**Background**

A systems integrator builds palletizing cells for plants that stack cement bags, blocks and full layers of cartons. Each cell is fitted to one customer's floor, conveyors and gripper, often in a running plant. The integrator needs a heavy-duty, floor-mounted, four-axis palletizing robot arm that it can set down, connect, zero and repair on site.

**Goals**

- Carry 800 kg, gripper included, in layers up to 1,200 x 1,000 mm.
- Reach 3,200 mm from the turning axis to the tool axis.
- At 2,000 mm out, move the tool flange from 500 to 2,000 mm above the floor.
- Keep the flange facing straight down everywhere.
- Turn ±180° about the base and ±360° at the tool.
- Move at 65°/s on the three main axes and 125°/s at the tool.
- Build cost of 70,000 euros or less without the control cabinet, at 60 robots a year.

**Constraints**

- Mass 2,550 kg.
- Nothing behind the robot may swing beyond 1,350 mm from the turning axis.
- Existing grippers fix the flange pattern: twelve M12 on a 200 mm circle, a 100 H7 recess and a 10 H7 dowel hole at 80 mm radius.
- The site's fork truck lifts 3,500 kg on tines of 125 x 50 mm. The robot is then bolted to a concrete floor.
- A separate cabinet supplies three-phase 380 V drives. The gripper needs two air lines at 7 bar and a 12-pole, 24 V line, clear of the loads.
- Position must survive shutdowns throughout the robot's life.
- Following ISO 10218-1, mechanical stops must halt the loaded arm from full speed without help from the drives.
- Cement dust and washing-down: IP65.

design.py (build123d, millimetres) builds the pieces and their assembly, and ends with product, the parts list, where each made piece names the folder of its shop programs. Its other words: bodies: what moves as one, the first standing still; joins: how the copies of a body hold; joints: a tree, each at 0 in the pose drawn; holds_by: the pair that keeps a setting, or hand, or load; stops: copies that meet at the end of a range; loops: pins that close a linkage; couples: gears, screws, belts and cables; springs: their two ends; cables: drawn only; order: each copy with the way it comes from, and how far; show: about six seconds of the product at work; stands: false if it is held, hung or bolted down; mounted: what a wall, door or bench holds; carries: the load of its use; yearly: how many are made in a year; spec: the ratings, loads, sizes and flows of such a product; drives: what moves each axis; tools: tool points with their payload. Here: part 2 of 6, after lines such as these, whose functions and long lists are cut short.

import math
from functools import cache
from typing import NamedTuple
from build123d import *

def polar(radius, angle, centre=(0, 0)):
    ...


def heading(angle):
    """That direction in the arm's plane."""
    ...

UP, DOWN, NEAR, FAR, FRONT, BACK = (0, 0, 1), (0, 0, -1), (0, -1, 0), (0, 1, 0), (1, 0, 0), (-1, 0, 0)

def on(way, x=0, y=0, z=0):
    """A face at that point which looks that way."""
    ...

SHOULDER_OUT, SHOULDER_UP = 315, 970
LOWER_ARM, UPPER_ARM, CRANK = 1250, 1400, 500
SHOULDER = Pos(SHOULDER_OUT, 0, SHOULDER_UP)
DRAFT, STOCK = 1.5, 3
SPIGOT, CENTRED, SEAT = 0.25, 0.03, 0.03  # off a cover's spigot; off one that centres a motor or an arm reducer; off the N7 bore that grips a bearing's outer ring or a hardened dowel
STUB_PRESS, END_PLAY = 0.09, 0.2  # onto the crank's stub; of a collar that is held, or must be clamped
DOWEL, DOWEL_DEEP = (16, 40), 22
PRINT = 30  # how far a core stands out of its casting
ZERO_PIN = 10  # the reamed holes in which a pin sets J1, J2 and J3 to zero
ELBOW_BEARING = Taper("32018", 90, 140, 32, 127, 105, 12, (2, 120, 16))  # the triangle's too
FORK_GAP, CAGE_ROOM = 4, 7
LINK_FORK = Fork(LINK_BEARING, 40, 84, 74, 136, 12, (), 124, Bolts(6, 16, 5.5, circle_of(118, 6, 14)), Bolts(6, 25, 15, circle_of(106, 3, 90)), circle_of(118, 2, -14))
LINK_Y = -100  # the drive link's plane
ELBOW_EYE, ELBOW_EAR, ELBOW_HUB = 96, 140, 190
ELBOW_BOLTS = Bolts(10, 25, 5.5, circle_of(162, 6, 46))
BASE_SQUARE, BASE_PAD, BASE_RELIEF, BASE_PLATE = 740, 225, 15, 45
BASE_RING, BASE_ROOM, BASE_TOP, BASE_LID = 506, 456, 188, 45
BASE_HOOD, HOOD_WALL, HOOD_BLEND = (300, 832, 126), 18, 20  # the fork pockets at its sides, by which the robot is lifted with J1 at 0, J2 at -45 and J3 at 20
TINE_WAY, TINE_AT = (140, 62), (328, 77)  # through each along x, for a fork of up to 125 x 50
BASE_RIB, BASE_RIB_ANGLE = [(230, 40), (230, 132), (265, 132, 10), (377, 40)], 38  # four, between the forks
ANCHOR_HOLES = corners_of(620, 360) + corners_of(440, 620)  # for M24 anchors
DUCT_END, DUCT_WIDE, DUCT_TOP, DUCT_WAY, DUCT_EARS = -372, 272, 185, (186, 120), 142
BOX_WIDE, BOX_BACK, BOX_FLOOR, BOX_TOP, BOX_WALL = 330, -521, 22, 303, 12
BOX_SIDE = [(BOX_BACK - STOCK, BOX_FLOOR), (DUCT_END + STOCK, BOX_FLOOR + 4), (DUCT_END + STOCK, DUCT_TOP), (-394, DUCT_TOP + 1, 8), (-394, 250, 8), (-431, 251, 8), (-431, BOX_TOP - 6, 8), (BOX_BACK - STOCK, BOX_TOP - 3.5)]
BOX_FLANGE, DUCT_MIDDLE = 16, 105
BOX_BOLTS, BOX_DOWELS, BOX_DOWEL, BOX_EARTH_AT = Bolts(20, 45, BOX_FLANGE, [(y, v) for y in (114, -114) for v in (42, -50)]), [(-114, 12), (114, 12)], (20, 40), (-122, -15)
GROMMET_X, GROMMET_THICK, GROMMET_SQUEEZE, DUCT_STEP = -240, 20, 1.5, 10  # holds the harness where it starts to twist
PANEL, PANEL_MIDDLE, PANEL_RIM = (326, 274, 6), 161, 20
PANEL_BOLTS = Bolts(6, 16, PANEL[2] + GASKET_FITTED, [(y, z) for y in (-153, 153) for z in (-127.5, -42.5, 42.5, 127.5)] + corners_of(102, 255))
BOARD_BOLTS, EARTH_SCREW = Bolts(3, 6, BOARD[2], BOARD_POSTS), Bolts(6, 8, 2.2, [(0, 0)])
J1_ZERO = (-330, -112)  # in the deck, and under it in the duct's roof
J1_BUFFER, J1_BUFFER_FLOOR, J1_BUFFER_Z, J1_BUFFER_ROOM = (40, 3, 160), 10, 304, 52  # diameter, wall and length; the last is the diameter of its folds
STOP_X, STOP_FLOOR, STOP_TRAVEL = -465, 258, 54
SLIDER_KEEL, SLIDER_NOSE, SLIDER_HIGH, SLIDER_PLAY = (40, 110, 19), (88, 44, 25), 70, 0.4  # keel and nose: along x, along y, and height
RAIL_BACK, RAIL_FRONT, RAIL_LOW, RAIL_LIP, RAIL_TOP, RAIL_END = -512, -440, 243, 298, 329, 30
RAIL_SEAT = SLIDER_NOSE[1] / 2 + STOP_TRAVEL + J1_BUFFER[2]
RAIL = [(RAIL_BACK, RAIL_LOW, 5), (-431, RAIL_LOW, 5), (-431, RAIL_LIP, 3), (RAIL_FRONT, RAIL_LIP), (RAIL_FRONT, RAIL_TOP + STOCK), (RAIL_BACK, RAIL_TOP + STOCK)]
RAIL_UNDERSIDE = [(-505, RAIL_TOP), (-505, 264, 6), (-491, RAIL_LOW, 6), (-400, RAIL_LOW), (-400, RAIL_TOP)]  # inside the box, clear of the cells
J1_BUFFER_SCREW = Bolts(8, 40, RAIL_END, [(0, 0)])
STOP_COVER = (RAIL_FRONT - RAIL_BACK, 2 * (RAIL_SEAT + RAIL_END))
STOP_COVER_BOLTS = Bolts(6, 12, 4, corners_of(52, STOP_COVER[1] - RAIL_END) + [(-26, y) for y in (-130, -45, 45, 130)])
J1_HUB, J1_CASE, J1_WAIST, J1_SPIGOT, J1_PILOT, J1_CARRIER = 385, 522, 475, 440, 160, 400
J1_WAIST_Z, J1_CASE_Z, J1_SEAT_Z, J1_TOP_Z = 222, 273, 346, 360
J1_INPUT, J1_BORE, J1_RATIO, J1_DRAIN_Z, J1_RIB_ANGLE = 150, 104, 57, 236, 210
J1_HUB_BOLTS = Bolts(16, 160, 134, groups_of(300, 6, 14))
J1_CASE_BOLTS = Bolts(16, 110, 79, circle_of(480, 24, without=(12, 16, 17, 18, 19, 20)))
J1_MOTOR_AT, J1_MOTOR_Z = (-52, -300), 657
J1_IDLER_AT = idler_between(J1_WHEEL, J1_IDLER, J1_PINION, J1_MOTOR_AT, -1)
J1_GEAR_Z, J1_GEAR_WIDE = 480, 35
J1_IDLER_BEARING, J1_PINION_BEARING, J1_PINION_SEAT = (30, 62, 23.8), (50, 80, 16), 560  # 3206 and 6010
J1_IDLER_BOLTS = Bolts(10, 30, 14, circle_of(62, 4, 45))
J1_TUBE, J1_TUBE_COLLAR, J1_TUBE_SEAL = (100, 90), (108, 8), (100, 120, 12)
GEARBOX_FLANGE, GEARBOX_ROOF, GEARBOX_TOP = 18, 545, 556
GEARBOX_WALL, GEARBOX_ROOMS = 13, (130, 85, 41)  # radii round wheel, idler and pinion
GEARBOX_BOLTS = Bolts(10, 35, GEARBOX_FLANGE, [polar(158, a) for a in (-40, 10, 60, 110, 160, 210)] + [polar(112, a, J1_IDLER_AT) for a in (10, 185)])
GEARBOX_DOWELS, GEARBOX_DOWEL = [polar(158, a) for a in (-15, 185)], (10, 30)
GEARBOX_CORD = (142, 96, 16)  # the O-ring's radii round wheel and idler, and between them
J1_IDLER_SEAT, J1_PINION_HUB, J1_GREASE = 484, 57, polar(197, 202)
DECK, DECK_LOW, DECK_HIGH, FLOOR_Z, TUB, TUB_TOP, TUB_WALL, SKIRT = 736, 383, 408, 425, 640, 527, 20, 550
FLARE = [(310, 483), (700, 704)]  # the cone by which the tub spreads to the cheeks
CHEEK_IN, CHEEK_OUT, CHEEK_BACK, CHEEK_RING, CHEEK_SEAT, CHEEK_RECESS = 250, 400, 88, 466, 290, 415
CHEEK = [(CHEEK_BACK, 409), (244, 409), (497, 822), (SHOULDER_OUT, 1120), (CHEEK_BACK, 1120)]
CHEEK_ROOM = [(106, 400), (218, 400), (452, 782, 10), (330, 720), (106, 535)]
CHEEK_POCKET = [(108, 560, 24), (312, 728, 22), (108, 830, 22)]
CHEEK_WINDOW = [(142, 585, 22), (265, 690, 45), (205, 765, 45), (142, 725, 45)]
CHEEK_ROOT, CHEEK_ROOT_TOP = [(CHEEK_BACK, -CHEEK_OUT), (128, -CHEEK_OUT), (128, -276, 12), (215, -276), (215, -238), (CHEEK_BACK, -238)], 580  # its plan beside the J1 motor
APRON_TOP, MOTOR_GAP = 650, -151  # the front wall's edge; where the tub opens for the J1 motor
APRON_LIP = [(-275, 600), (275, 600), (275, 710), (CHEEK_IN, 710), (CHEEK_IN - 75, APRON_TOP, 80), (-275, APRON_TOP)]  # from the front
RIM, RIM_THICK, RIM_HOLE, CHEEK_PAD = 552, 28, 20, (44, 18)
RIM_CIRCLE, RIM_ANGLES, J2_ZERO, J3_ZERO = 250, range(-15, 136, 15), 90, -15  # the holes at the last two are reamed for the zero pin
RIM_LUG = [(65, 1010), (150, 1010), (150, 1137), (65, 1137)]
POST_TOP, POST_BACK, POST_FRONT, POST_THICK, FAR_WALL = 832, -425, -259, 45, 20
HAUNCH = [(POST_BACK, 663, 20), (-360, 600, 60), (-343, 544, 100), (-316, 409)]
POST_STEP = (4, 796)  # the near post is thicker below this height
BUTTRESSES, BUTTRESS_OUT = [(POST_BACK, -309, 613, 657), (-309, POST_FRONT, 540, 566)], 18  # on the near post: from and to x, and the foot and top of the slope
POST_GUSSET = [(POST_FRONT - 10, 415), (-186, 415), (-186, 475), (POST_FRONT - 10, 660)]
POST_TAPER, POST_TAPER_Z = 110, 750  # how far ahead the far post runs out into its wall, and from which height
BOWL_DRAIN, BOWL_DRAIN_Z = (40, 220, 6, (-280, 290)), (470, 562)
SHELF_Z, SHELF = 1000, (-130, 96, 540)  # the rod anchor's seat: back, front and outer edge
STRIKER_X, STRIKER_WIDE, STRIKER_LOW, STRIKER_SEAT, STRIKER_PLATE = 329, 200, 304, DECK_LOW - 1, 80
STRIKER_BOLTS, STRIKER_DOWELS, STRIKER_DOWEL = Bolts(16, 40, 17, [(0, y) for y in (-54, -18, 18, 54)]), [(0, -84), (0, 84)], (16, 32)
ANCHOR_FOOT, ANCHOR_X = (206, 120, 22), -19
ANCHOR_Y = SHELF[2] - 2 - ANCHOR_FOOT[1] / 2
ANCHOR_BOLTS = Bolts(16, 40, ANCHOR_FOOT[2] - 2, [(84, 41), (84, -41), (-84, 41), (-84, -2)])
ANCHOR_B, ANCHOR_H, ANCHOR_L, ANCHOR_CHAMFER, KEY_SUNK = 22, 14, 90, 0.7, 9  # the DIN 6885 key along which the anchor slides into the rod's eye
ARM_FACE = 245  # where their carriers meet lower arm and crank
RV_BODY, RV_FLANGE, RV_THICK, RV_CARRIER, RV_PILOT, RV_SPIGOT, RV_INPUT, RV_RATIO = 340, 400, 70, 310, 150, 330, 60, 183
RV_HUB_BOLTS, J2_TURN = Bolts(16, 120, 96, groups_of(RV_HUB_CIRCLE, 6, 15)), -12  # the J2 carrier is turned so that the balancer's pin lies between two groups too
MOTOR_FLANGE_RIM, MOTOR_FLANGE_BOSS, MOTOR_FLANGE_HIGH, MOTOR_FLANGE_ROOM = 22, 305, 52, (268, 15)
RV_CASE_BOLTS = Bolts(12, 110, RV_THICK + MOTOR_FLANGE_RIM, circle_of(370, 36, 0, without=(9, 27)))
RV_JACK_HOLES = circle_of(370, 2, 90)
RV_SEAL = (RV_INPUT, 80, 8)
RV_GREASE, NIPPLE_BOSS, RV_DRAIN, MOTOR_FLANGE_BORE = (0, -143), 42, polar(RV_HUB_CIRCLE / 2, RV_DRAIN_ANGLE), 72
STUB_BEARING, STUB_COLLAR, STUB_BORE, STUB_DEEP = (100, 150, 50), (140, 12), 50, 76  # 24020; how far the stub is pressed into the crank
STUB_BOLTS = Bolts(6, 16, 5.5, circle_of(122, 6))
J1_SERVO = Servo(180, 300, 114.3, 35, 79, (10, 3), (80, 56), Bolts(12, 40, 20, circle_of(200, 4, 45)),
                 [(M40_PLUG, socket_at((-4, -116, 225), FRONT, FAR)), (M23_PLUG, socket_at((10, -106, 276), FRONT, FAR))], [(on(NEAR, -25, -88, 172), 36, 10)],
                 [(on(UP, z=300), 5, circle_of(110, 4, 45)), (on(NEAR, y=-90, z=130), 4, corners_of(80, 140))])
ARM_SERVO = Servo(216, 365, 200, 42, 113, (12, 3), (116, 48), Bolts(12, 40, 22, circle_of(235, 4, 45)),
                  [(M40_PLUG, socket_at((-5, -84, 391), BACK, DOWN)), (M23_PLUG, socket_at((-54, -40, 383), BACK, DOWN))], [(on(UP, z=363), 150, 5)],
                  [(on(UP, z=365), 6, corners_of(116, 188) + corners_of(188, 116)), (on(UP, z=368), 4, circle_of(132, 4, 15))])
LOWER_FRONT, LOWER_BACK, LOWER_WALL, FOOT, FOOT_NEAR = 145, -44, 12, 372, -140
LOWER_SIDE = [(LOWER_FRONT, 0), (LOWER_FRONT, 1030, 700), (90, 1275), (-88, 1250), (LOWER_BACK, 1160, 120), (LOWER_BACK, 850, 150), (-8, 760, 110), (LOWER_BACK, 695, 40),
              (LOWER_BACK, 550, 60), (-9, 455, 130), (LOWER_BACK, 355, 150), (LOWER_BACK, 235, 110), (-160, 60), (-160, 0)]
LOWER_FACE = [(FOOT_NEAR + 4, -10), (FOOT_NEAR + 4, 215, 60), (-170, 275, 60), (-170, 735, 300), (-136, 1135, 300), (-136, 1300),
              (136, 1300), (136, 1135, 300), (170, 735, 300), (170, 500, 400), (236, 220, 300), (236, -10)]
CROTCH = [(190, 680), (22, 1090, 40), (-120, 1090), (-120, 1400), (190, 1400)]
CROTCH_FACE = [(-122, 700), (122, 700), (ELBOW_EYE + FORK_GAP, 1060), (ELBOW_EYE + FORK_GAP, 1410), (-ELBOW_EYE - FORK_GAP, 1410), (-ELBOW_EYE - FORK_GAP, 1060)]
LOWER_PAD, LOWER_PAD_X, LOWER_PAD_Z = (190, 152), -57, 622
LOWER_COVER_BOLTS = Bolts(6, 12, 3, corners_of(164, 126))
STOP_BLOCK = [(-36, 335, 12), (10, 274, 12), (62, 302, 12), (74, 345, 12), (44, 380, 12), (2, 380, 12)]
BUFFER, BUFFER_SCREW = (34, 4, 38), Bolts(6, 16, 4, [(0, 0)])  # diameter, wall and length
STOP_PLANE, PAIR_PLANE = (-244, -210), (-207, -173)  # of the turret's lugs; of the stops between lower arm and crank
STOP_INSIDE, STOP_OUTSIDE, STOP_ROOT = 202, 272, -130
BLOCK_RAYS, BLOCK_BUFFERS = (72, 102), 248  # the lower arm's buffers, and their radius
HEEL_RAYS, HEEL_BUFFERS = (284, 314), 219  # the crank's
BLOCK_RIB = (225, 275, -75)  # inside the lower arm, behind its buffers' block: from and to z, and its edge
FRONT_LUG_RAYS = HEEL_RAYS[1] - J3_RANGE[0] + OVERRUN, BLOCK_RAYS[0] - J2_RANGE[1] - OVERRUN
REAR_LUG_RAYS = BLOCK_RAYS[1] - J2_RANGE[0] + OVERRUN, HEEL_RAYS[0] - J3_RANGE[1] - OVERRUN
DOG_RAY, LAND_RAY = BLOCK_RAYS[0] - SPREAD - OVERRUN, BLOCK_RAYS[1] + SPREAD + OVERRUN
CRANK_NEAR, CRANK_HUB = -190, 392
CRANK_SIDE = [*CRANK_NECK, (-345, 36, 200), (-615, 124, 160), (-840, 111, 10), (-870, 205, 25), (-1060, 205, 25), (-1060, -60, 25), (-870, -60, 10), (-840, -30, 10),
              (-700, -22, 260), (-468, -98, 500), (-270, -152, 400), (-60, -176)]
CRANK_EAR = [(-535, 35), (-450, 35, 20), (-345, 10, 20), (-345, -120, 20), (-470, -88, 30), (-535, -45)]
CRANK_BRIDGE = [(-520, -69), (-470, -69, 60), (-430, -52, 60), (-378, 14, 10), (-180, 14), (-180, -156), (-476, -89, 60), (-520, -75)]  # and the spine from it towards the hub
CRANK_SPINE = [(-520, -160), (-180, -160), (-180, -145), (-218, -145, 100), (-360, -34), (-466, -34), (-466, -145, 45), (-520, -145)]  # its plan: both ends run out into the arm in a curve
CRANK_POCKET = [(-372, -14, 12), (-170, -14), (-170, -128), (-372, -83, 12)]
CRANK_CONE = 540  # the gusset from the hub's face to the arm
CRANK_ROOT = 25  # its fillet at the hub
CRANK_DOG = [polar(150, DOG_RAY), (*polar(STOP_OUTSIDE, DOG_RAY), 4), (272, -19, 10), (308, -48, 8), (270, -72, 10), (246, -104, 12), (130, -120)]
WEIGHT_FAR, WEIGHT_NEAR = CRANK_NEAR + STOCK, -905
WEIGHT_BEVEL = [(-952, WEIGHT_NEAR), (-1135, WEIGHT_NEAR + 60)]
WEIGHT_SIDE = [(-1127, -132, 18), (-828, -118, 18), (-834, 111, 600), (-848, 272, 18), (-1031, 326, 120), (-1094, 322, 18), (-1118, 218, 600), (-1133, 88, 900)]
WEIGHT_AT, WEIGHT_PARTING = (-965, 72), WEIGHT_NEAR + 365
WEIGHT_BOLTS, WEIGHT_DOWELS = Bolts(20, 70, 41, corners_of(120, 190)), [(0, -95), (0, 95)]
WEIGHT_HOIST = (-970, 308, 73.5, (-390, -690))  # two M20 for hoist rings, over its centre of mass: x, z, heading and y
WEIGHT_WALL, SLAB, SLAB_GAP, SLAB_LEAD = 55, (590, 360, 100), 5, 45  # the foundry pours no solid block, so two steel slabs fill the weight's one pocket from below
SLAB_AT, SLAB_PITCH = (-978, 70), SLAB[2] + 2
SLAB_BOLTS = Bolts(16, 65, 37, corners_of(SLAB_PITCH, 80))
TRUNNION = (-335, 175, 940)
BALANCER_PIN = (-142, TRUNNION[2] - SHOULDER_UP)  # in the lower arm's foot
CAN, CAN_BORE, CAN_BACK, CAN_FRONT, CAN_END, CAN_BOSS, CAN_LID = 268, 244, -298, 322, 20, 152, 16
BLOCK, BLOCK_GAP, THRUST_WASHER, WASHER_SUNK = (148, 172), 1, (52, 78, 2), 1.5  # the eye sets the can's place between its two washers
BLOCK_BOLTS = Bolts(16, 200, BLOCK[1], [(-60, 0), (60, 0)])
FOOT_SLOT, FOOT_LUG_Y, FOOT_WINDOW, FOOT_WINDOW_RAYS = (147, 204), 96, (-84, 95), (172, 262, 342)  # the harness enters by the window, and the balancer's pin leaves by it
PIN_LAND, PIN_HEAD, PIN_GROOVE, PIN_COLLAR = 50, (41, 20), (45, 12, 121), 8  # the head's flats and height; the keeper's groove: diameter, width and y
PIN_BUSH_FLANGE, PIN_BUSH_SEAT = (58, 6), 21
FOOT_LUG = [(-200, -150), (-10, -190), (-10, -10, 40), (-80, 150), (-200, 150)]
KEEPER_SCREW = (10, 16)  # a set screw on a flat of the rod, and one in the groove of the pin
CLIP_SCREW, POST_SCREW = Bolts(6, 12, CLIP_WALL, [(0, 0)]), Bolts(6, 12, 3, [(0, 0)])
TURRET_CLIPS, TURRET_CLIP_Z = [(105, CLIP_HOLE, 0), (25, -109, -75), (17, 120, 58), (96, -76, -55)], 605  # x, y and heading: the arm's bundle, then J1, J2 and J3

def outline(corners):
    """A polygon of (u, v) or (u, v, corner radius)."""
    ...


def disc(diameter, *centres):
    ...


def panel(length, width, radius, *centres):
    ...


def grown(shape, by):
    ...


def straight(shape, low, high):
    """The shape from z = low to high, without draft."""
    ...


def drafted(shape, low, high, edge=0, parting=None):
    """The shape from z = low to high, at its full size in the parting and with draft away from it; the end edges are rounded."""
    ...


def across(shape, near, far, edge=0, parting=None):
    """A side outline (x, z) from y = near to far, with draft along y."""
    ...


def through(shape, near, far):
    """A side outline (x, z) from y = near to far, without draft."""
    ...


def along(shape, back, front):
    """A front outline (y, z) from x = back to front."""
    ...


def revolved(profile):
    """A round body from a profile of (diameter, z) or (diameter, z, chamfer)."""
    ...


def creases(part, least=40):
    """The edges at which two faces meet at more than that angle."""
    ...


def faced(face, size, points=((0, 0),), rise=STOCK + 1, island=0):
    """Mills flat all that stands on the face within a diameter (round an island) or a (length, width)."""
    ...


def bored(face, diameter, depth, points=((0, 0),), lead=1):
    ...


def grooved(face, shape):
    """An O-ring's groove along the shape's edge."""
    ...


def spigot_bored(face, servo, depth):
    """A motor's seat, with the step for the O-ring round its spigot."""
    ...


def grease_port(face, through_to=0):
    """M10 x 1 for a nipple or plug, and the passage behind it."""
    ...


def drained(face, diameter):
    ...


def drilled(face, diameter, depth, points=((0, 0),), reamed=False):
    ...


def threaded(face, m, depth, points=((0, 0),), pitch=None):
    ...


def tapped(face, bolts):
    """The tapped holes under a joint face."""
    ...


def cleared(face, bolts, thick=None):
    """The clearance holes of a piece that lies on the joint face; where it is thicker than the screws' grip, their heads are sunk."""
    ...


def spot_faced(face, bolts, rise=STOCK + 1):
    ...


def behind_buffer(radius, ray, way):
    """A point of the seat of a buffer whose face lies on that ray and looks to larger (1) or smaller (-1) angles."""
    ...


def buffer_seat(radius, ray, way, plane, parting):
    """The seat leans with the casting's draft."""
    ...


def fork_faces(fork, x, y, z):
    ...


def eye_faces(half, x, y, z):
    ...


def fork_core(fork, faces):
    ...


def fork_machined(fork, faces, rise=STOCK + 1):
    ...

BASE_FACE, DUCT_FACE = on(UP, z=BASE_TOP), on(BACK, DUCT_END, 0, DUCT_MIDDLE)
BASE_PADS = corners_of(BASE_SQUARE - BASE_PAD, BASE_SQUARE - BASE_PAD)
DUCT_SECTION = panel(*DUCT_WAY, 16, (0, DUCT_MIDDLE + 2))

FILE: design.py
@cache
def base_skin():
    foot, root, high = BASE_RING + 2 * HOOD_BLEND, BASE_RING - 4, BASE_HOOD[2]
    with BuildPart() as blend:
        add(revolved([(0, high - 12), (foot + 2, high - 12), (foot, high - 1), (root + HOOD_BLEND * 0.7, high + HOOD_BLEND * 0.3), (root, high + HOOD_BLEND), (0, high + HOOD_BLEND)]))
        add(drafted(panel(BASE_HOOD[0] - 26, BASE_HOOD[1], 16), high - 12, BASE_TOP, 0, high - 12), mode=Mode.INTERSECT)
    with BuildPart() as skin:
        add(drafted(panel(BASE_SQUARE, BASE_SQUARE, 24), BASE_RELIEF, BASE_PLATE, 5, BASE_RELIEF))
        add(drafted(panel(BASE_PAD - 1, BASE_PAD - 1, 23.5, *BASE_PADS), -STOCK, BASE_RELIEF, 0, BASE_RELIEF))
        add(drafted(panel(24, 60, 4, (BASE_SQUARE / 2 - 4, 0)), BASE_RELIEF, BASE_PLATE - 5, 2, BASE_RELIEF))
        add(drafted(disc(BASE_RING + 4), BASE_PLATE - 10, BASE_TOP + STOCK, 3, BASE_PLATE - 10))
        add([drafted(panel(*BASE_HOOD[:2], 16), BASE_RELIEF, high, 10, BASE_RELIEF), blend.part])
        with Locations((DUCT_END - STOCK, 0, 0)):
            add(drafted(panel(170, DUCT_WIDE, 4, (86, 0)), BASE_PLATE - 10, DUCT_TOP - 2, 0, BASE_PLATE - 10))
            for wide, top, thick in ((DUCT_WIDE + 6, DUCT_TOP, 20), (BOX_WIDE - 4, DUCT_EARS, 26)):
                add(along(panel(wide, top - BASE_PLATE + 12, 8, (0, (top + BASE_PLATE - 12) / 2)), 0, thick))
        with Locations([Rot(0, 0, half + way * BASE_RIB_ANGLE) for half in (0, 180) for way in (-1, 1)]):
            add(through(outline(BASE_RIB), -20, 20) & drafted(panel(BASE_SQUARE * 1.5, 26, 1), BASE_RELIEF, BASE_TOP, 0, BASE_RELIEF))
    return skin.part


@cache
def base_cores():
    with BuildPart() as hoods:
        add(drafted(panel(BASE_HOOD[0] - 2 * HOOD_WALL, BASE_HOOD[1] - 2 * HOOD_WALL, 12), -PRINT, BASE_HOOD[2] - HOOD_WALL - 1, 8, -PRINT))
        Cylinder(BASE_RING / 2, 4 * BASE_TOP, mode=Mode.SUBTRACT)
        add(along(panel(*TINE_WAY, 5, *[(way * TINE_AT[0], TINE_AT[1]) for way in (-1, 1)]), -BASE_HOOD[0] / 2 - PRINT, BASE_HOOD[0] / 2 + PRINT))
    with BuildPart() as cores:
        add(drafted(disc(BASE_ROOM + 4), -PRINT, BASE_TOP - BASE_LID, 12, -PRINT))
        add(straight(disc(J1_TUBE[1]), 100, BASE_TOP + PRINT))
        add(along(DUCT_SECTION, DUCT_END - PRINT, GROMMET_X))
        add(along(grown(DUCT_SECTION, -DUCT_STEP), GROMMET_X, -195))
        add(hoods.part)
    return cores.part


def make_base():
    with BuildPart() as base:
        add(base_skin())
        add(base_cores(), mode=Mode.SUBTRACT)
        faced(on(DOWN), (BASE_PAD + 6, BASE_PAD + 6), BASE_PADS)
        faced(BASE_FACE, BASE_RING + 6)
        bored(BASE_FACE, J1_PILOT, 7)
        bored(BASE_FACE * Pos(0, 0, -7), J1_TUBE_COLLAR[0], J1_TUBE_COLLAR[1] - 1 + END_PLAY, lead=0.5)
        tapped(BASE_FACE, J1_HUB_BOLTS)
        faced(on(UP, z=BASE_PLATE - 1.5), 50, ANCHOR_HOLES, 2.5)
        drilled(on(UP, z=BASE_PLATE - 1.5), 26, BASE_PLATE, ANCHOR_HOLES)
        faced(DUCT_FACE, (BOX_WIDE + 10, DUCT_TOP - BASE_PLATE + 30))
        tapped(DUCT_FACE, BOX_BOLTS)
        drilled(DUCT_FACE, BOX_DOWEL[0] - SEAT, DOWEL_DEEP, BOX_DOWELS, reamed=True)
        drilled(on(UP, z=DUCT_TOP - 2), ZERO_PIN, 12, [J1_ZERO], reamed=True)
    return base.part


BOX_FACE, STOP_FACE = on(BACK, BOX_BACK, 0, PANEL_MIDDLE), on(UP, STOP_X, 0, STOP_FLOOR)
BOX_SEAT, BOX_EARTH = on(FRONT, DUCT_END, 0, DUCT_MIDDLE), DUCT_FACE * Pos(*BOX_EARTH_AT, BOX_FLANGE) * Rot(0, 0, 180)
RAIL_FACE, RAIL_SEATS = on(UP, (RAIL_BACK + RAIL_FRONT) / 2, 0, RAIL_TOP), [on(FAR, STOP_X, -RAIL_SEAT, J1_BUFFER_Z), on(NEAR, STOP_X, RAIL_SEAT, J1_BUFFER_Z)]


def rail_trough():
    """Open to the front for the slider's nose, wide for the buffers' folds, and narrow below them for its keel."""
    wide, narrow, shelf, front = J1_BUFFER_ROOM / 2, SLIDER_KEEL[0] / 2 - STOCK, J1_BUFFER_Z - J1_BUFFER_ROOM / 2, RAIL_FRONT - STOP_X + PRINT
    section = [(-wide, RAIL_TOP + PRINT), (-wide, shelf, 2), (-narrow, shelf), (-narrow, STOP_FLOOR + STOCK, 2), (narrow, STOP_FLOOR + STOCK, 2), (narrow, shelf), (wide - 2, shelf, 2), (wide - 2, RAIL_LIP), (front, RAIL_LIP), (front, RAIL_TOP + PRINT)]
    return Pos(STOP_X, 0, 0) * through(outline(section), -RAIL_SEAT, RAIL_SEAT)


@cache
def connector_box_skin():
    with BuildPart() as skin:
        add(through(outline(BOX_SIDE), -BOX_WIDE, BOX_WIDE))
        add(BOX_FACE * drafted(panel(BOX_WIDE + 2, 3 * BOX_TOP, 1), BOX_BACK - DUCT_END - 2 * STOCK, STOCK, 0, STOCK), mode=Mode.INTERSECT)
        fillet(creases(skin.part).filter_by(lambda e: abs(e.center().Y) > 1 and BOX_BACK < e.center().X < DUCT_END), 5)
        add(through(outline(RAIL), -RAIL_SEAT - RAIL_END, RAIL_SEAT + RAIL_END) & straight(panel(RAIL[1][0] - RAIL_BACK, STOP_COVER[1], 5, ((RAIL[1][0] + RAIL_BACK) / 2, 0)), 0, 2 * RAIL_TOP))
        add(rail_trough(), mode=Mode.SUBTRACT)
        add(on(FRONT) * drafted(panel(61, 28, 6, (0, 256)), -435, -403, 0, -435))  # gauge pad
    return skin.part


@cache
def connector_box_cores():
    with BuildPart() as cores:
        add(through(grown(outline([c[:2] for c in BOX_SIDE]), -BOX_WALL), BOX_WALL + 1 - BOX_WIDE / 2, BOX_WIDE / 2 - BOX_WALL - 1))
        add(along(panel(2 * BOX_WIDE, 2 * BOX_TOP, 1, (0, BOX_TOP)), BOX_BACK + 18, DUCT_END - BOX_FLANGE - STOCK), mode=Mode.INTERSECT)
        fillet(cores.edges(), 4)
        add(along(panel(PANEL[0] - 2 * PANEL_RIM, PANEL[1] - 2 * PANEL_RIM, 12, (0, PANEL_MIDDLE)), BOX_BACK - PRINT, BOX_BACK + 22))
        add(through(outline(RAIL_UNDERSIDE), -BOX_WIDE, BOX_WIDE), mode=Mode.SUBTRACT)
        add(along(grown(DUCT_SECTION, 2), DUCT_END - 40, DUCT_END + PRINT))
    return cores.part


def make_connector_box():
    with BuildPart() as box:
        add(connector_box_skin())
        add(connector_box_cores(), mode=Mode.SUBTRACT)
        faced(BOX_SEAT, (BOX_WIDE + 10, DUCT_TOP - BOX_FLOOR + 14))
        drilled(BOX_SEAT, BOX_DOWEL[0] + 0.1, BOX_FLANGE + STOCK + 1, [(u, -v) for u, v in BOX_DOWELS], reamed=True)
        faced(BOX_FACE, (BOX_WIDE + 10, BOX_TOP - BOX_FLOOR + 10))
        tapped(BOX_FACE, PANEL_BOLTS)
        faced(BOX_EARTH, 32, [(-8, 0)])
        tapped(BOX_EARTH, EARTH_SCREW)
        spot_faced(DUCT_FACE, BOX_BOLTS)
        cleared(DUCT_FACE, BOX_BOLTS)
        faced(RAIL_FACE, (STOP_COVER[0] + 10, STOP_COVER[1] + 10))
        faced(STOP_FACE, (SLIDER_KEEL[0], 2 * RAIL_SEAT - 2), rise=SLIDER_KEEL[2] + 4)
        tapped(RAIL_FACE, STOP_COVER_BOLTS)
        for face in RAIL_SEATS:
            cleared(face * Rot(180, 0, 0), J1_BUFFER_SCREW)
    return box.part


FLOOR_FACE, J1_CASE_FACE, STRIKER_FACE = on(UP, z=FLOOR_Z), on(UP, z=J1_SEAT_Z), on(DOWN, STRIKER_X, 0, STRIKER_SEAT)
J1_IDLER_FACE, J1_GREASE_FACE = FLOOR_FACE * Pos(J1_IDLER_AT), FLOOR_FACE * Pos(J1_GREASE)
CHEEK_FACES = eye_faces(CHEEK_SEAT, SHOULDER_OUT, 0, SHOULDER_UP)
POST_Y = [TRUNNION[1] + way * (CAN_BOSS + BLOCK_GAP + POST_THICK / 2) for way in (-1, 1)]
POST_FACES = [on(UP, TRUNNION[0], y, POST_TOP) for y in POST_Y]
SHELF_FACE = on(UP, ANCHOR_X, ANCHOR_Y, SHELF_Z)


def flare(wall=0):
    """All above the cone; with a wall, the room inside it."""
    (r0, z0), (r1, z1) = [(r, z + 1.15 * wall) for r, z in FLARE]
    low = z0 - 30 * (z1 - z0) / (r1 - r0)
    return revolved([(0, low), (2 * r0 - 60, low), (2 * r1, z1), (2 * r1, 1300), (0, 1300)])


def through_cheeks(shape, out, edge=0):
    """A side outline across the whole turret, with draft from each cheek's inner face outward."""
    with BuildPart() as solid:
        add([through(shape, -CHEEK_IN, CHEEK_IN), across(shape, -out, -CHEEK_IN, edge, -CHEEK_IN), across(shape, CHEEK_IN, out, edge, CHEEK_IN)])
    return solid.part


def turret_rooms():
    """The tub, the bowl under the balancer, and the room between and inside the cheeks."""
    far = POST_Y[1] + POST_THICK / 2 - FAR_WALL
    with BuildPart() as rooms:
        add(through_cheeks(outline(CHEEK_ROOM), CHEEK_OUT - TUB_WALL))
        add(through(outline([(0, 400), *[c[:2] for c in CHEEK_ROOM[1:3]], (0, CHEEK_ROOM[2][1])]), -CHEEK_IN, CHEEK_IN))
        add(through(outline([(POST_BACK - 20, 1100), (POST_BACK - 20, 680), (POST_BACK + 30, 680, 20), *[(c[0] + FAR_WALL, c[1] + 12, *c[2:]) for c in HAUNCH[1:]], (CHEEK_BACK, 418), (CHEEK_BACK, 1100)]), -CHEEK_IN, far))
        add(flare(TUB_WALL), mode=Mode.INTERSECT)
        add(through(outline([(0, APRON_TOP), (600, APRON_TOP), (600, 1300), (0, 1300)]), -CHEEK_IN, CHEEK_IN))
        add(revolved([(0, FLOOR_Z + 2), (TUB - 2 * TUB_WALL - 4, FLOOR_Z + 2, 5), (TUB - 2 * TUB_WALL, TUB_TOP + 1), (0, TUB_TOP + 1)]))
        add(straight(outline(CHEEK_ROOT), FLOOR_Z, CHEEK_ROOT_TOP), mode=Mode.SUBTRACT)
        add(along(outline(APRON_LIP), SHOULDER_OUT, 500), mode=Mode.SUBTRACT)
        add(straight(outline([(POST_FRONT, far), (POST_FRONT, far + FAR_WALL - POST_THICK), (POST_FRONT + POST_TAPER, far)]), POST_TAPER_Z, SHELF_Z), mode=Mode.SUBTRACT)
    return rooms.part


def arm_lugs():
    """The lower arm's buffers come down on them, and the crank's come up under them. The crank's hub is let down between them."""
    front = [polar(r, ray) for r, ray in zip((STOP_INSIDE, STOP_OUTSIDE, STOP_OUTSIDE, STOP_INSIDE), sorted(2 * FRONT_LUG_RAYS))]
    top, foot = REAR_LUG_RAYS
    edge, back = 2 - STOP_INSIDE, RIM_LUG[0][0] + 15 - SHOULDER_OUT
    rear = [(x, x * math.tan(math.radians(ray))) for x, ray in ((edge, top), (back, top), (back, foot), (edge, foot))]
    return [SHOULDER * through(outline([(*corner, 3) for corner in corners]), -CHEEK_IN - 10, STOP_PLANE[1]) for corners in (front, rear)]


@cache
def turret_skin():
    axis, top, far = (SHOULDER_OUT, SHOULDER_UP), POST_TOP + STOCK, POST_Y[1] + POST_THICK / 2
    with BuildPart() as upper:
        add(through_cheeks(outline(CHEEK), CHEEK_OUT, 8))
        add(through(outline([(POST_BACK, top - 8), *HAUNCH, (CHEEK_BACK + 8, 409), (CHEEK_BACK + 8, SHELF_Z - 6), (SHELF[0], SHELF_Z - 6), (POST_FRONT + 50, top - 8, 30)]), POST_Y[0], far))
        add(flare(), mode=Mode.INTERSECT)
    with BuildPart() as rim:
        add(through(disc(RIM, axis), -CHEEK_IN - RIM_THICK, -CHEEK_IN))
        add(through(outline([axis, polar(400, -30, axis), polar(500, 30, axis), polar(500, 90, axis), polar(400, 142, axis)]), -CHEEK_OUT, 0), mode=Mode.INTERSECT)
        add(through(outline(RIM_LUG), -CHEEK_IN - RIM_THICK, -CHEEK_IN))
    side, near = outline([(POST_BACK - 2, top), *[(x - 2, z - 1, r) for x, z, r in HAUNCH[:-1]], (HAUNCH[-1][0] - 2, DECK_HIGH - 2), (POST_FRONT, DECK_HIGH - 2), (POST_FRONT, top)]), POST_Y[0] - POST_THICK / 2
    proud, step = POST_STEP
    with BuildPart() as post:
        add(along(outline([(near - proud, 0), (near + POST_THICK, 0), (near + POST_THICK, top), (near, top), (near, step + proud), (near - proud, step)]), POST_BACK - 10, POST_FRONT))
        for back, front, foot, head in BUTTRESSES:
            add(along(outline([(near, 0), (near, head), (near - BUTTRESS_OUT, foot), (near - BUTTRESS_OUT, 0)]), back, front))
        add(through(side, -CHEEK_IN, CHEEK_IN), mode=Mode.INTERSECT)
    with BuildPart() as skin:
        add(revolved([(J1_INPUT + 20, FLOOR_Z - 30), (J1_SPIGOT + 4, FLOOR_Z - 30, 5), (J1_SPIGOT + 4, J1_TOP_Z + 8), (J1_SPIGOT - 2 * STOCK, J1_TOP_Z + 2), (J1_SPIGOT - 2 * STOCK, J1_SEAT_Z - STOCK),
                      (SKIRT - 14, J1_SEAT_Z - STOCK), (SKIRT - 12, 365), (SKIRT - 1, 365), (SKIRT, DECK_LOW), (DECK, DECK_LOW, 2), (DECK - 2, DECK_HIGH, 2), (TUB + 2, DECK_HIGH, 4),
                      (TUB - 2, TUB_TOP, 3), (J1_INPUT + 20, TUB_TOP)]))
        add(straight(outline([(MOTOR_GAP, -TUB), (CHEEK_BACK, -TUB), (CHEEK_BACK, -200), (MOTOR_GAP, -200)]), FLOOR_Z + 2, TUB_TOP + 1), mode=Mode.SUBTRACT)
        add(straight(panel(52, STRIKER_WIDE + 4, 6, (STRIKER_X + 7, 0)), STRIKER_SEAT - STOCK, DECK_HIGH - 4))
        add(upper.part)
        add(turret_rooms(), mode=Mode.SUBTRACT)
        add([post.part, through(outline(POST_GUSSET), near + 4, near + POST_THICK - 2)])
        add(through(outline([(POST_BACK - 2, top), (POST_BACK - 2, 720), (POST_FRONT, 720), (POST_FRONT, top)]), far - POST_THICK, far + 2))
        add(straight(outline([(SHELF[0], far - FAR_WALL), (SHELF[1], far - FAR_WALL), (*SHELF[1:], 10), (SHELF[0], SHELF[2], 10)]), SHELF_Z - 30, SHELF_Z - 6))
        add(SHELF_FACE * straight(panel(*ANCHOR_FOOT[:2], 14), -10, STOCK))
        for x in (ANCHOR_X - 50, ANCHOR_X + 30):
            add(along(outline([(far - 5, 790), (SHELF[2] - 8, SHELF_Z - 40), (SHELF[2] - 8, SHELF_Z - 20), (far - 5, SHELF_Z - 20)]), x, x + 20))
        add([rim.part, *arm_lugs()])
        for way, face in zip((-1, 1), CHEEK_FACES):
            span = lambda a, b: sorted((way * a, way * b))
            add(across(outline(CHEEK_POCKET), *span(CHEEK_IN + 24, CHEEK_OUT + 10), parting=way * (CHEEK_OUT + 10)), mode=Mode.SUBTRACT)
            add(through(outline(CHEEK_WINDOW), *span(CHEEK_IN - 1, CHEEK_IN + 30)), mode=Mode.SUBTRACT)
            add(across(disc(CHEEK_RING + 6, axis), *span(CHEEK_IN, CHEEK_OUT + 1), parting=way * CHEEK_IN))
            add(face * revolved([(0, -CHEEK_SEAT), (RV_BODY - 2 * STOCK, -CHEEK_SEAT), (RV_BODY - 2 * STOCK, STOCK), (CHEEK_RECESS - 3, STOCK, 3), (CHEEK_RECESS + 3, 150), (0, 150)]), mode=Mode.SUBTRACT)
        add(SHOULDER * through(panel(*CHEEK_PAD, 3, (0, CHEEK_RING / 2 - 4)), -CHEEK_OUT - 1, -CHEEK_IN - RIM_THICK + 2))
        add(straight(panel(*BOWL_DRAIN), *BOWL_DRAIN_Z), mode=Mode.SUBTRACT)
    return skin.part

def make_turret():
    """The seats of the two arm reducers are ground in one holding, so that J2 and J3 run in line."""
    with BuildPart() as turret:
        add(turret_skin())
        faced(on(DOWN, z=J1_SEAT_Z), SKIRT)
        bored(on(DOWN, z=J1_SEAT_Z), J1_SPIGOT, 22)
        faced(STRIKER_FACE * Pos(8, 0), (64, STRIKER_WIDE + 14))
        threaded(STRIKER_FACE, STRIKER_BOLTS.m, 30, STRIKER_BOLTS.points)
        drilled(STRIKER_FACE, STRIKER_DOWEL[0] - SEAT, STRIKER_DOWEL[1] / 2, STRIKER_DOWELS, reamed=True)
        faced(FLOOR_FACE, 360, rise=3)
        faced(J1_IDLER_FACE, 220, rise=3)
        faced(FLOOR_FACE, 40, GEARBOX_BOLTS.points[-2:], 3)
        spot_faced(J1_CASE_FACE, J1_CASE_BOLTS, 3)
        cleared(J1_CASE_FACE, J1_CASE_BOLTS)
        tapped(FLOOR_FACE, GEARBOX_BOLTS)
        drilled(FLOOR_FACE, GEARBOX_DOWEL[0], 16, GEARBOX_DOWELS, reamed=True)
        bored(J1_IDLER_FACE, J1_IDLER_BEARING[0], 12)
        tapped(J1_IDLER_FACE, J1_IDLER_BOLTS)
        faced(J1_GREASE_FACE, 28, rise=3)
        grease_port(J1_GREASE_FACE, 32)
        for face in POST_FACES:
            faced(face * Pos((POST_BACK + POST_FRONT) / 2 - TRUNNION[0], 0), (POST_FRONT - POST_BACK + 14, POST_THICK + 12))
            tapped(face, BLOCK_BOLTS)
            drilled(face, DOWEL[0], DOWEL_DEEP, reamed=True)
        faced(SHELF_FACE, (ANCHOR_FOOT[0] + 4, ANCHOR_FOOT[1] + 6))
        tapped(SHELF_FACE, ANCHOR_BOLTS)
        faced(SHELF_FACE * Pos(0, 0, -KEY_SUNK), (ANCHOR_B, ANCHOR_L), rise=KEY_SUNK + STOCK + 1)
        for face in CHEEK_FACES:
            faced(face, RV_FLANGE + 4)
            bored(face, RV_BODY, CHEEK_SEAT - CHEEK_IN + 1)
            tapped(face, RV_CASE_BOLTS)
        for angle in RIM_ANGLES:
            drilled(SHOULDER * on(NEAR, y=-CHEEK_IN - RIM_THICK), RIM_HOLE, RIM_THICK + 1, [polar(RIM_CIRCLE, angle)], reamed=angle in (J2_ZERO, J3_ZERO))
        drilled(on(UP, z=DECK_HIGH), ZERO_PIN, DECK_HIGH - DECK_LOW + 1, [J1_ZERO], reamed=True)
    return turret.part


J1_MOTOR_FACE = on(UP, *J1_MOTOR_AT, J1_MOTOR_Z)
GEARBOX_PLUG = on(UP, *polar(100, 135), GEARBOX_ROOF - 1)
GEARBOX_FOOT, CLIP_FACES = on(DOWN, z=FLOOR_Z), [Pos(x, y, TURRET_CLIP_Z) * Rot(0, 0, heading) for x, y, heading in TURRET_CLIPS]


def gearbox_cord():
    """The O-ring's line round both rooms, seen from below."""
    with BuildSketch() as line:
        add([disc(2 * GEARBOX_CORD[0]), disc(2 * GEARBOX_CORD[1], (J1_IDLER_AT[0], -J1_IDLER_AT[1]))])
        fillet(line.vertices().filter_by(lambda v: abs(math.hypot(v.X, v.Y) - GEARBOX_CORD[0]) < 0.01 and v.Y > 1), GEARBOX_CORD[2])
    return line.sketch


@cache
def gearbox_skin():
    wheel, idler, pinion = (2 * (r + GEARBOX_WALL) for r in GEARBOX_ROOMS)
    low, flange, plate = FLOOR_Z - STOCK, FLOOR_Z + GEARBOX_FLANGE + 2, J1_MOTOR_Z - 28
    with BuildPart() as skin:
        add(drafted(disc(wheel + 60) + disc(idler + 20, J1_IDLER_AT) + disc(34, *GEARBOX_BOLTS.points[-2:]), low, flange, 0, low))
        add(drafted(disc(wheel + 2), flange - 4, GEARBOX_ROOF, 8, flange - 4))
        add(drafted(disc(idler + 2, J1_IDLER_AT), flange - 4, GEARBOX_ROOF - 1, 8, flange - 4))
        add(drafted(disc(J1_TUBE_SEAL[1] + 26), GEARBOX_ROOF - 4, GEARBOX_TOP + STOCK, 2, GEARBOX_ROOF - 4))
        add(drafted(disc(28, *[clip[:2] for clip in TURRET_CLIPS]), GEARBOX_ROOF - 8, TURRET_CLIP_Z + STOCK, 0, GEARBOX_ROOF - 8))
        with Locations(J1_MOTOR_AT):
            add(revolved([(0, 459), (pinion, 459, 4), (pinion + 2, 585), (pinion + 56, plate + 2), (0, plate + 2)]))
            add(drafted(panel(J1_SERVO.frame + 12, J1_SERVO.frame + 6, 14), plate, J1_MOTOR_Z + STOCK, 3))
            with PolarLocations(0, 4, 45):
                add(through(outline([(40, 505), (52, 505), (117, 600, 20), (117, plate + 2), (40, plate + 2)]), -9, 9))
    return skin.part


@cache
def gearbox_cores():
    wheel, idler, pinion = (2 * r for r in GEARBOX_ROOMS)
    with BuildPart() as cores:
        add(drafted(disc(wheel + 2), FLOOR_Z - PRINT, GEARBOX_ROOF - GEARBOX_WALL, 5, FLOOR_Z - PRINT))
        add(drafted(disc(idler + 4, J1_IDLER_AT), FLOOR_Z - PRINT, GEARBOX_ROOF - GEARBOX_WALL - 1, 5, FLOOR_Z - PRINT))
        add(straight(disc(J1_BORE), J1_GEAR_Z, GEARBOX_TOP + PRINT))
        with Locations(J1_MOTOR_AT):
            add(revolved([(0, 470), (pinion, 470, 2), (pinion, J1_PINION_SEAT - 14), (J1_PINION_BEARING[1] - 2 * STOCK, J1_PINION_SEAT - 10), (J1_PINION_BEARING[1] - 2 * STOCK, J1_PINION_SEAT + 22),
                          (pinion + 4, J1_PINION_SEAT + 28), (J1_SERVO.spigot - 2 * STOCK, 615), (J1_SERVO.spigot - 2 * STOCK, J1_MOTOR_Z + PRINT), (0, J1_MOTOR_Z + PRINT)]))
    return cores.part


def make_gearbox():
    """The J1 gear housing with the motor's pedestal."""
    with BuildPart() as gearbox:
        add(gearbox_skin())
        add(gearbox_cores(), mode=Mode.SUBTRACT)
        faced(GEARBOX_FOOT, 354)
        faced(on(DOWN, *J1_IDLER_AT, FLOOR_Z), 264)
        grooved(GEARBOX_FOOT, gearbox_cord())
        drilled(GEARBOX_FOOT, GEARBOX_DOWEL[0] + 0.1, GEARBOX_FLANGE + 3, [(x, -y) for x, y in GEARBOX_DOWELS], reamed=True)
        faced(J1_MOTOR_FACE, (J1_SERVO.frame + 18, J1_SERVO.frame + 12))
        spigot_bored(J1_MOTOR_FACE, J1_SERVO, 8)
        tapped(J1_MOTOR_FACE, J1_SERVO.bolts)
        bored(on(UP, *J1_MOTOR_AT, J1_PINION_SEAT + 26), J1_PINION_BEARING[1], 41, lead=0)
        faced(on(UP, z=GEARBOX_TOP), J1_TUBE_SEAL[1] + 32)
        bored(on(UP, z=GEARBOX_TOP), J1_TUBE_SEAL[1], J1_TUBE_SEAL[2])
        spot_faced(FLOOR_FACE, GEARBOX_BOLTS, 3)
        cleared(FLOOR_FACE, GEARBOX_BOLTS)
        for face in CLIP_FACES:
            faced(face, 32)
            tapped(face, CLIP_SCREW)
        faced(GEARBOX_PLUG, 22, rise=2)
        grease_port(GEARBOX_PLUG)
    return gearbox.part


@cache
def motor_flange_skin():
    with BuildPart() as skin:
        add(drafted(disc(RV_FLANGE), -STOCK, MOTOR_FLANGE_RIM + STOCK, 0, -STOCK))
        add(drafted(disc(MOTOR_FLANGE_BOSS + 1), MOTOR_FLANGE_RIM, MOTOR_FLANGE_HIGH + STOCK, 8, MOTOR_FLANGE_RIM))
        add(drafted(disc(NIPPLE_BOSS, RV_GREASE), MOTOR_FLANGE_RIM, MOTOR_FLANGE_HIGH + STOCK, 2, MOTOR_FLANGE_RIM))
    return skin.part


@cache
def motor_flange_cores():
    with BuildPart() as cores:
        add(drafted(disc(MOTOR_FLANGE_ROOM[0]), -PRINT, MOTOR_FLANGE_ROOM[1], 6, -PRINT))
        add(straight(disc(MOTOR_FLANGE_BORE - 2 * STOCK), 0, MOTOR_FLANGE_HIGH + PRINT))
    return cores.part


def make_motor_flange():
    """The seats of reducer and motor are ground in one holding, so that the two run in line."""
    top, island = Pos(0, 0, MOTOR_FLANGE_HIGH), NIPPLE_BOSS - 2 * RV_GREASE[1] + 6
    with BuildPart() as flange:
        add(motor_flange_skin())
        add(motor_flange_cores(), mode=Mode.SUBTRACT)
        faced(on(DOWN), RV_FLANGE + 6)
        bored(on(DOWN), RV_SPIGOT, 6)
        bored(on(DOWN, z=MOTOR_FLANGE_ROOM[1]), MOTOR_FLANGE_BORE, MOTOR_FLANGE_HIGH - MOTOR_FLANGE_ROOM[1] - 12, lead=0)
        faced(top, island)
        faced(Pos(0, 0, MOTOR_FLANGE_RIM), RV_FLANGE + 6, island=island)
        bored(top, ARM_SERVO.spigot, 6)
        bored(top * Pos(0, 0, -6), RV_SEAL[1], RV_SEAL[2])
        tapped(top, ARM_SERVO.bolts)
        cleared(Location(), RV_CASE_BOLTS._replace(grip=MOTOR_FLANGE_RIM))
        threaded(Pos(0, 0, MOTOR_FLANGE_RIM), 10, MOTOR_FLANGE_RIM + 3, RV_JACK_HOLES)
        grease_port(top * Pos(RV_GREASE), MOTOR_FLANGE_HIGH)
    return flange.part


J2_FACE, STUB_FACE = on(FAR, y=ARM_FACE) * Rot(0, 0, J2_TURN), on(NEAR, y=FOOT_NEAR)
EAR_FACES = eye_faces(ELBOW_EAR, 0, 0, LOWER_ARM)
LOWER_PAD_FACE = on(BACK, LOWER_PAD_X, 0, LOWER_PAD_Z)
PIN_FACE, FOOT_AT_DRAIN = on(FAR, BALANCER_PIN[0], ARM_FACE, BALANCER_PIN[1]), FOOT - 7
PIN_KEEPER = Plane((BALANCER_PIN[0], PIN_GROOVE[2], BALANCER_PIN[1]), x_dir=FAR, z_dir=(BALANCER_PIN[0], 0, BALANCER_PIN[1])).location
PIN_KEEPER_DEEP = round(FOOT / 2 - math.hypot(*BALANCER_PIN))  # from the foot's rim to the pin's axis
BLOCK_SEATS = [buffer_seat(BLOCK_BUFFERS, ray, way, plane, STOP_ROOT) for plane in (STOP_PLANE, PAIR_PLANE) for ray, way in zip(BLOCK_RAYS, (-1, 1))]
BLOCK_FOOT = [(*behind_buffer(STOP_INSIDE, BLOCK_RAYS[0], -1), 6), behind_buffer(310, BLOCK_RAYS[0], -1), (-10, 312), (*behind_buffer(STOP_OUTSIDE + 4, BLOCK_RAYS[1], 1), 6), (*behind_buffer(STOP_INSIDE, BLOCK_RAYS[1], 1), 6)]


def lower_arm_shank(wall=0):
    side, face = (grown(outline(corners), -wall) if wall else outline(corners) for corners in (LOWER_SIDE, LOWER_FACE))
    with BuildPart() as shank:
        add(across(side, -200, 260, parting=0))
        add(along(face, -200, 200), mode=Mode.INTERSECT)
        fillet(creases(shank.part).filter_by(lambda e: 5 + wall < e.center().Z < LOWER_ARM - wall - 10), 6 if wall else 12)
    return shank.part


def crotch(wall=0):
    with BuildPart() as gap:
        add(through(grown(outline(CROTCH), wall) if wall else outline(CROTCH), -200, 200))
        if not wall:
            add(along(outline(CROTCH_FACE), -200, 250), mode=Mode.INTERSECT)
    return gap.part


@cache
def lower_arm_skin():
    with BuildPart() as skin:
        add(lower_arm_shank())
        add(across(disc(FOOT + 4), FOOT_NEAR + 1, ARM_FACE + STOCK, 5, parting=0))
        add(across(disc(STUB_BEARING[1] + 30), FOOT_NEAR - STOCK, FOOT_NEAR + 10, parting=FOOT_NEAR + 10))
        add(across(disc(ELBOW_HUB + 7, (0, LOWER_ARM)), -ELBOW_EAR - STOCK, ELBOW_EAR + STOCK, 2))
        add(along(panel(*LOWER_PAD, 12, (0, LOWER_PAD_Z)), LOWER_PAD_X - STOCK, LOWER_BACK + 8))
        add(across(panel(16, 44, 3, (LOWER_BACK + 3, 940)), -30, 30, 2))  # gauge pad
        add(across(outline(STOP_BLOCK), -240, -150, 6, parting=-150))
        add(across(outline(BLOCK_FOOT), STOP_PLANE[0], STOP_ROOT, parting=STOP_ROOT))
        add(crotch(), mode=Mode.SUBTRACT)
    return skin.part


@cache
def lower_arm_cores():
    with BuildPart() as cores:
        add(lower_arm_shank(LOWER_WALL))
        add(crotch(LOWER_WALL), mode=Mode.SUBTRACT)
        add(through(outline([(-200, -20), (200, -20), (200, 190), (-200, 190)]), FOOT_SLOT[1] - 2, 300), mode=Mode.SUBTRACT)
        add(across(disc(FOOT - 30), FOOT_NEAR + 26, FOOT_SLOT[1], 8, parting=0))
        add(through(outline(FOOT_LUG), FOOT_LUG_Y, FOOT_SLOT[1] + 1), mode=Mode.SUBTRACT)
        add(on(FAR, y=FOOT_NEAR) * revolved([(0, 0), (STUB_BEARING[1] + 70, 0), (STUB_BEARING[1] + 70, 24), (STUB_BEARING[1] + 40, 40), (STUB_BEARING[1] + 36, STUB_BEARING[2] + 14), (0, STUB_BEARING[2] + 14)]), mode=Mode.SUBTRACT)
        add(through(outline([(-230, 120), (-120, 120), (-76, 32), (0, 0), (-48, -60), (-15, -220), (-230, -220)]), FOOT_SLOT[0], FOOT_SLOT[1] - 1))  # the balancer's eye swings here
        add(through(outline([(0, 0), *[polar(300, ray) for ray in FOOT_WINDOW_RAYS]]), *FOOT_WINDOW))
        add(along(panel(200, BLOCK_RIB[1] - BLOCK_RIB[0], 10, (BLOCK_RIB[2] - 100, sum(BLOCK_RIB[:2]) / 2)), -200, 200), mode=Mode.SUBTRACT)
        add(through(disc(STUB_BEARING[1] - 14), FOOT_NEAR - PRINT, 0))
        add(through(disc(RV_PILOT - 24), 0, ARM_FACE + PRINT))
        add(along(panel(LOWER_PAD[0] - 54, LOWER_PAD[1] - 50, 16, (0, LOWER_PAD_Z)), LOWER_PAD_X - PRINT, 0))
        add(straight(panel(52, 100, 18, (2, 0)), 980, 1125))  # the harness leaves
        add(through(disc(52, (22, 330)), -220, -100))
        add(through(disc(ELBOW_BEARING.land - 2 * STOCK, (0, LOWER_ARM)), -ELBOW_EAR - PRINT, ELBOW_EAR + PRINT))
    return cores.part


def make_lower_arm():
    """The carrier's pilot and the seat of the stub's bearing are ground in one holding."""
    with BuildPart() as arm:
        add(lower_arm_skin())
        add(lower_arm_cores(), mode=Mode.SUBTRACT)
        faced(J2_FACE, FOOT + 6)
        bored(J2_FACE, RV_PILOT, 7)
        tapped(J2_FACE, RV_HUB_BOLTS)
        drained(J2_FACE, FOOT_AT_DRAIN)
        bored(PIN_FACE, PIN_BUSH_FLANGE[0], PIN_BUSH_FLANGE[1] + END_PLAY, lead=0.5)
        drilled(PIN_FACE, PIN_LAND, ARM_FACE - FOOT_LUG_Y + 2, reamed=True)
        threaded(PIN_KEEPER * Pos(0, 0, PIN_KEEPER_DEEP), KEEPER_SCREW[0], PIN_KEEPER_DEEP - PIN_LAND / 2 + 4)
        for face in BLOCK_SEATS:
            tapped(face, BUFFER_SCREW)
        drilled(on(NEAR, y=STOP_PLANE[0]), ZERO_PIN, 10, [polar(RIM_CIRCLE, J2_ZERO)], reamed=True)
        faced(STUB_FACE, STUB_BEARING[1] + 36)
        bored(STUB_FACE, STUB_BEARING[1] - SEAT, STUB_BEARING[2] + 2)
        for face in EAR_FACES:
            faced(face, ELBOW_HUB + 8)
            bored(face, ELBOW_BEARING.land, ELBOW_EAR - ELBOW_EYE - FORK_GAP + 1)
        tapped(EAR_FACES[0], ELBOW_BOLTS)
        faced(LOWER_PAD_FACE, (LOWER_PAD[0] + 6, LOWER_PAD[1] + 6))
        tapped(LOWER_PAD_FACE, LOWER_COVER_BOLTS)
    return arm.part


J3_FACE, STUB_SEAT = on(NEAR, y=-ARM_FACE), on(FAR, y=FOOT_NEAR - STUB_COLLAR[1] - 2)
CRANK_FORK = fork_faces(LINK_FORK, -CRANK, LINK_Y, 0)
WEIGHT_FACE = on(FAR, WEIGHT_AT[0], WEIGHT_FAR, WEIGHT_AT[1])
FORK_NEAR, FORK_FAR = LINK_Y - LINK_FORK.eye - FORK_GAP, LINK_Y + LINK_FORK.eye + FORK_GAP
CRANK_PARTING, CRANK_AT_DRAIN = (CRANK_NEAR + FORK_NEAR) / 2, CRANK_HUB - 2
HEEL_SEATS = [buffer_seat(HEEL_BUFFERS, ray, way, STOP_PLANE, CRANK_PARTING) for ray, way in zip(HEEL_RAYS, (-1, 1))]
HEEL = [behind_buffer(180, HEEL_RAYS[0], -1), (*behind_buffer(242, HEEL_RAYS[0], -1), 3), (*behind_buffer(242, HEEL_RAYS[1], 1), 3), behind_buffer(180, HEEL_RAYS[1], 1)]
HEEL_WEB = [polar(180, HEEL_RAYS[0] - 16), (*polar(244, HEEL_RAYS[0] + 6), 10), (*polar(244, HEEL_RAYS[1] - 6), 10), polar(180, HEEL_RAYS[1] + 16)]  # behind the heel, beside the lugs' plane
CRANK_LAND = [(-146, 110), (*polar(STOP_INSIDE, LAND_RAY), 30), (*polar(STOP_OUTSIDE, LAND_RAY), 3), (-STOP_OUTSIDE - 24, 0), (-146, 0)]


@cache
def crank_skin():
    ear = CRANK_FORK[1].position.Y
    with BuildPart() as gusset:
        with BuildSketch():
            add(outline([(0, CRANK_NEAR + 6), (CRANK_CONE / 2 + 7, CRANK_NEAR + 6), (CRANK_HUB / 2 + 2, PAIR_PLANE[0] + 1, CRANK_ROOT), (CRANK_HUB / 2 - 8, PAIR_PLANE[0] - CRANK_ROOT), (0, PAIR_PLANE[0] - CRANK_ROOT)]))
        revolve(axis=Axis.Y)
        add(across(grown(outline([c[:2] for c in CRANK_SIDE]), -5), -ARM_FACE, CRANK_NEAR + 6, parting=CRANK_NEAR + 6), mode=Mode.INTERSECT)
    with BuildPart() as spine:
        add(through(outline(CRANK_BRIDGE), FORK_NEAR - 8, FORK_FAR + 30))
        add(straight(outline(CRANK_SPINE), -200, 100), mode=Mode.INTERSECT)
    with BuildPart() as skin:
        add(across(outline(CRANK_SIDE), CRANK_NEAR, FORK_NEAR, 5))
        add(across(disc(CRANK_HUB), -ARM_FACE - STOCK, FORK_NEAR - 2, 4, parting=CRANK_PARTING))
        add(across(outline(CRANK_DOG), *PAIR_PLANE, 3))
        add(across(outline(CRANK_LAND), PAIR_PLANE[0], CRANK_PARTING, parting=CRANK_PARTING))
        add(across(outline(HEEL), STOP_PLANE[0], FORK_NEAR - 6, parting=CRANK_PARTING))
        add(across(outline(HEEL_WEB), PAIR_PLANE[0] + 4, FORK_NEAR - 8, parting=CRANK_PARTING))
        add(across(outline(CRANK_EAR), FORK_FAR + 1, ear - 2, 3))
        add(across(disc(LINK_FORK.flange - 1, (-CRANK, 0)), FORK_FAR, ear + STOCK, 2))
        add([gusset.part, spine.part])
        add(through(outline(CRANK_POCKET), FORK_NEAR, 0), mode=Mode.SUBTRACT)
    return skin.part


@cache
def crank_cores():
    with BuildPart() as cores:
        add(through(disc(CRANK_HUB - 76) - disc(STUB_BEARING[0] + 70), -ARM_FACE + 44, FORK_NEAR + PRINT))
        fillet(cores.edges().filter_by(GeomType.CIRCLE).group_by(Axis.Y)[0], 8)
        add(through(disc(STUB_BEARING[0] - 2 * STOCK), -ARM_FACE - PRINT, FORK_NEAR + PRINT))
        add(fork_core(LINK_FORK, CRANK_FORK))
    return cores.part


def make_crank():
    """The carrier's pilot and the stub's seat are ground in one holding."""
    with BuildPart() as crank:
        add(crank_skin())
        add(crank_cores(), mode=Mode.SUBTRACT)
        faced(J3_FACE, CRANK_HUB + 4)
        bored(J3_FACE, RV_PILOT, 7)
        tapped(J3_FACE, RV_HUB_BOLTS)
        drained(J3_FACE, CRANK_AT_DRAIN)
        for face in HEEL_SEATS:
            tapped(face, BUFFER_SCREW)
        drilled(on(NEAR, y=PAIR_PLANE[0]), ZERO_PIN, 14, [polar(RIM_CIRCLE, J3_ZERO)], reamed=True)
        faced(STUB_SEAT, STUB_BEARING[0] + 76, rise=STUB_COLLAR[1] - 1)
        bored(STUB_SEAT, STUB_BEARING[0], STUB_DEEP + 2)
        tapped(STUB_SEAT, STUB_BOLTS)
        fork_machined(LINK_FORK, CRANK_FORK, 7)
        faced(WEIGHT_FACE * Rot(180, 0, 0) * Pos(18, 0), (246, 284))
        spot_faced(WEIGHT_FACE, WEIGHT_BOLTS)
        cleared(WEIGHT_FACE, WEIGHT_BOLTS)
        drilled(WEIGHT_FACE * Rot(180, 0, 0), DOWEL[0], DOWEL_DEEP, WEIGHT_DOWELS, reamed=True)
    return crank.part


@cache
def counterweight_skin():
    (x0, y0), (x1, y1) = WEIGHT_BEVEL
    with BuildPart() as skin:
        add(across(outline(WEIGHT_SIDE), WEIGHT_NEAR - 10, WEIGHT_FAR - 4, parting=WEIGHT_PARTING))
        add(straight(outline([(x0, y0), (-700, y0), (-700, 0), (x1 - 40, 0), (x1 - 40, y1 + 40 * (y1 - y0) / (x0 - x1))]), -300, 400), mode=Mode.INTERSECT)
        fillet(creases(skin.part, 15), 6)
        add(across(panel(196, 270, 25, WEIGHT_AT), WEIGHT_FAR - 10, WEIGHT_FAR + STOCK, parting=WEIGHT_FAR - 10))
    return skin.part


SLAB_SEAT = on(FAR, SLAB_AT[0], WEIGHT_FAR - WEIGHT_WALL, SLAB_AT[1])
SLAB_PLACES = [on(FRONT, SLAB_AT[0] + (way * SLAB_PITCH - SLAB[2]) / 2, WEIGHT_FAR - WEIGHT_WALL, SLAB_AT[1]) for way in (-1, 1)]


@cache
def counterweight_core():
    long, high, thick = SLAB
    with BuildPart() as core:
        with Locations(SLAB_PLACES[0] * Pos(0, high / 2 + SLAB_GAP, -SLAB_GAP)):
            Box(long + SLAB_GAP, high + 2 * PRINT, SLAB_PITCH + thick + 2 * SLAB_GAP, align=(Align.MAX, Align.MAX, Align.MIN))
        fillet(core.edges(), SLAB_GAP - 1)
    return core.part


def make_counterweight():
    x, z, angle, sides = WEIGHT_HOIST
    with BuildPart() as weight:
        add(counterweight_skin())
        add(counterweight_core(), mode=Mode.SUBTRACT)
        faced(WEIGHT_FACE, (204, 278))
        tapped(WEIGHT_FACE, WEIGHT_BOLTS)
        cleared(SLAB_SEAT, SLAB_BOLTS, WEIGHT_WALL)
        drilled(WEIGHT_FACE, DOWEL[0] + 0.1, DOWEL_DEEP, WEIGHT_DOWELS, reamed=True)
        for y in sides:
            threaded(Plane((x, y, z), x_dir=FAR, z_dir=heading(angle)).location, 20, 35)
    return weight.part
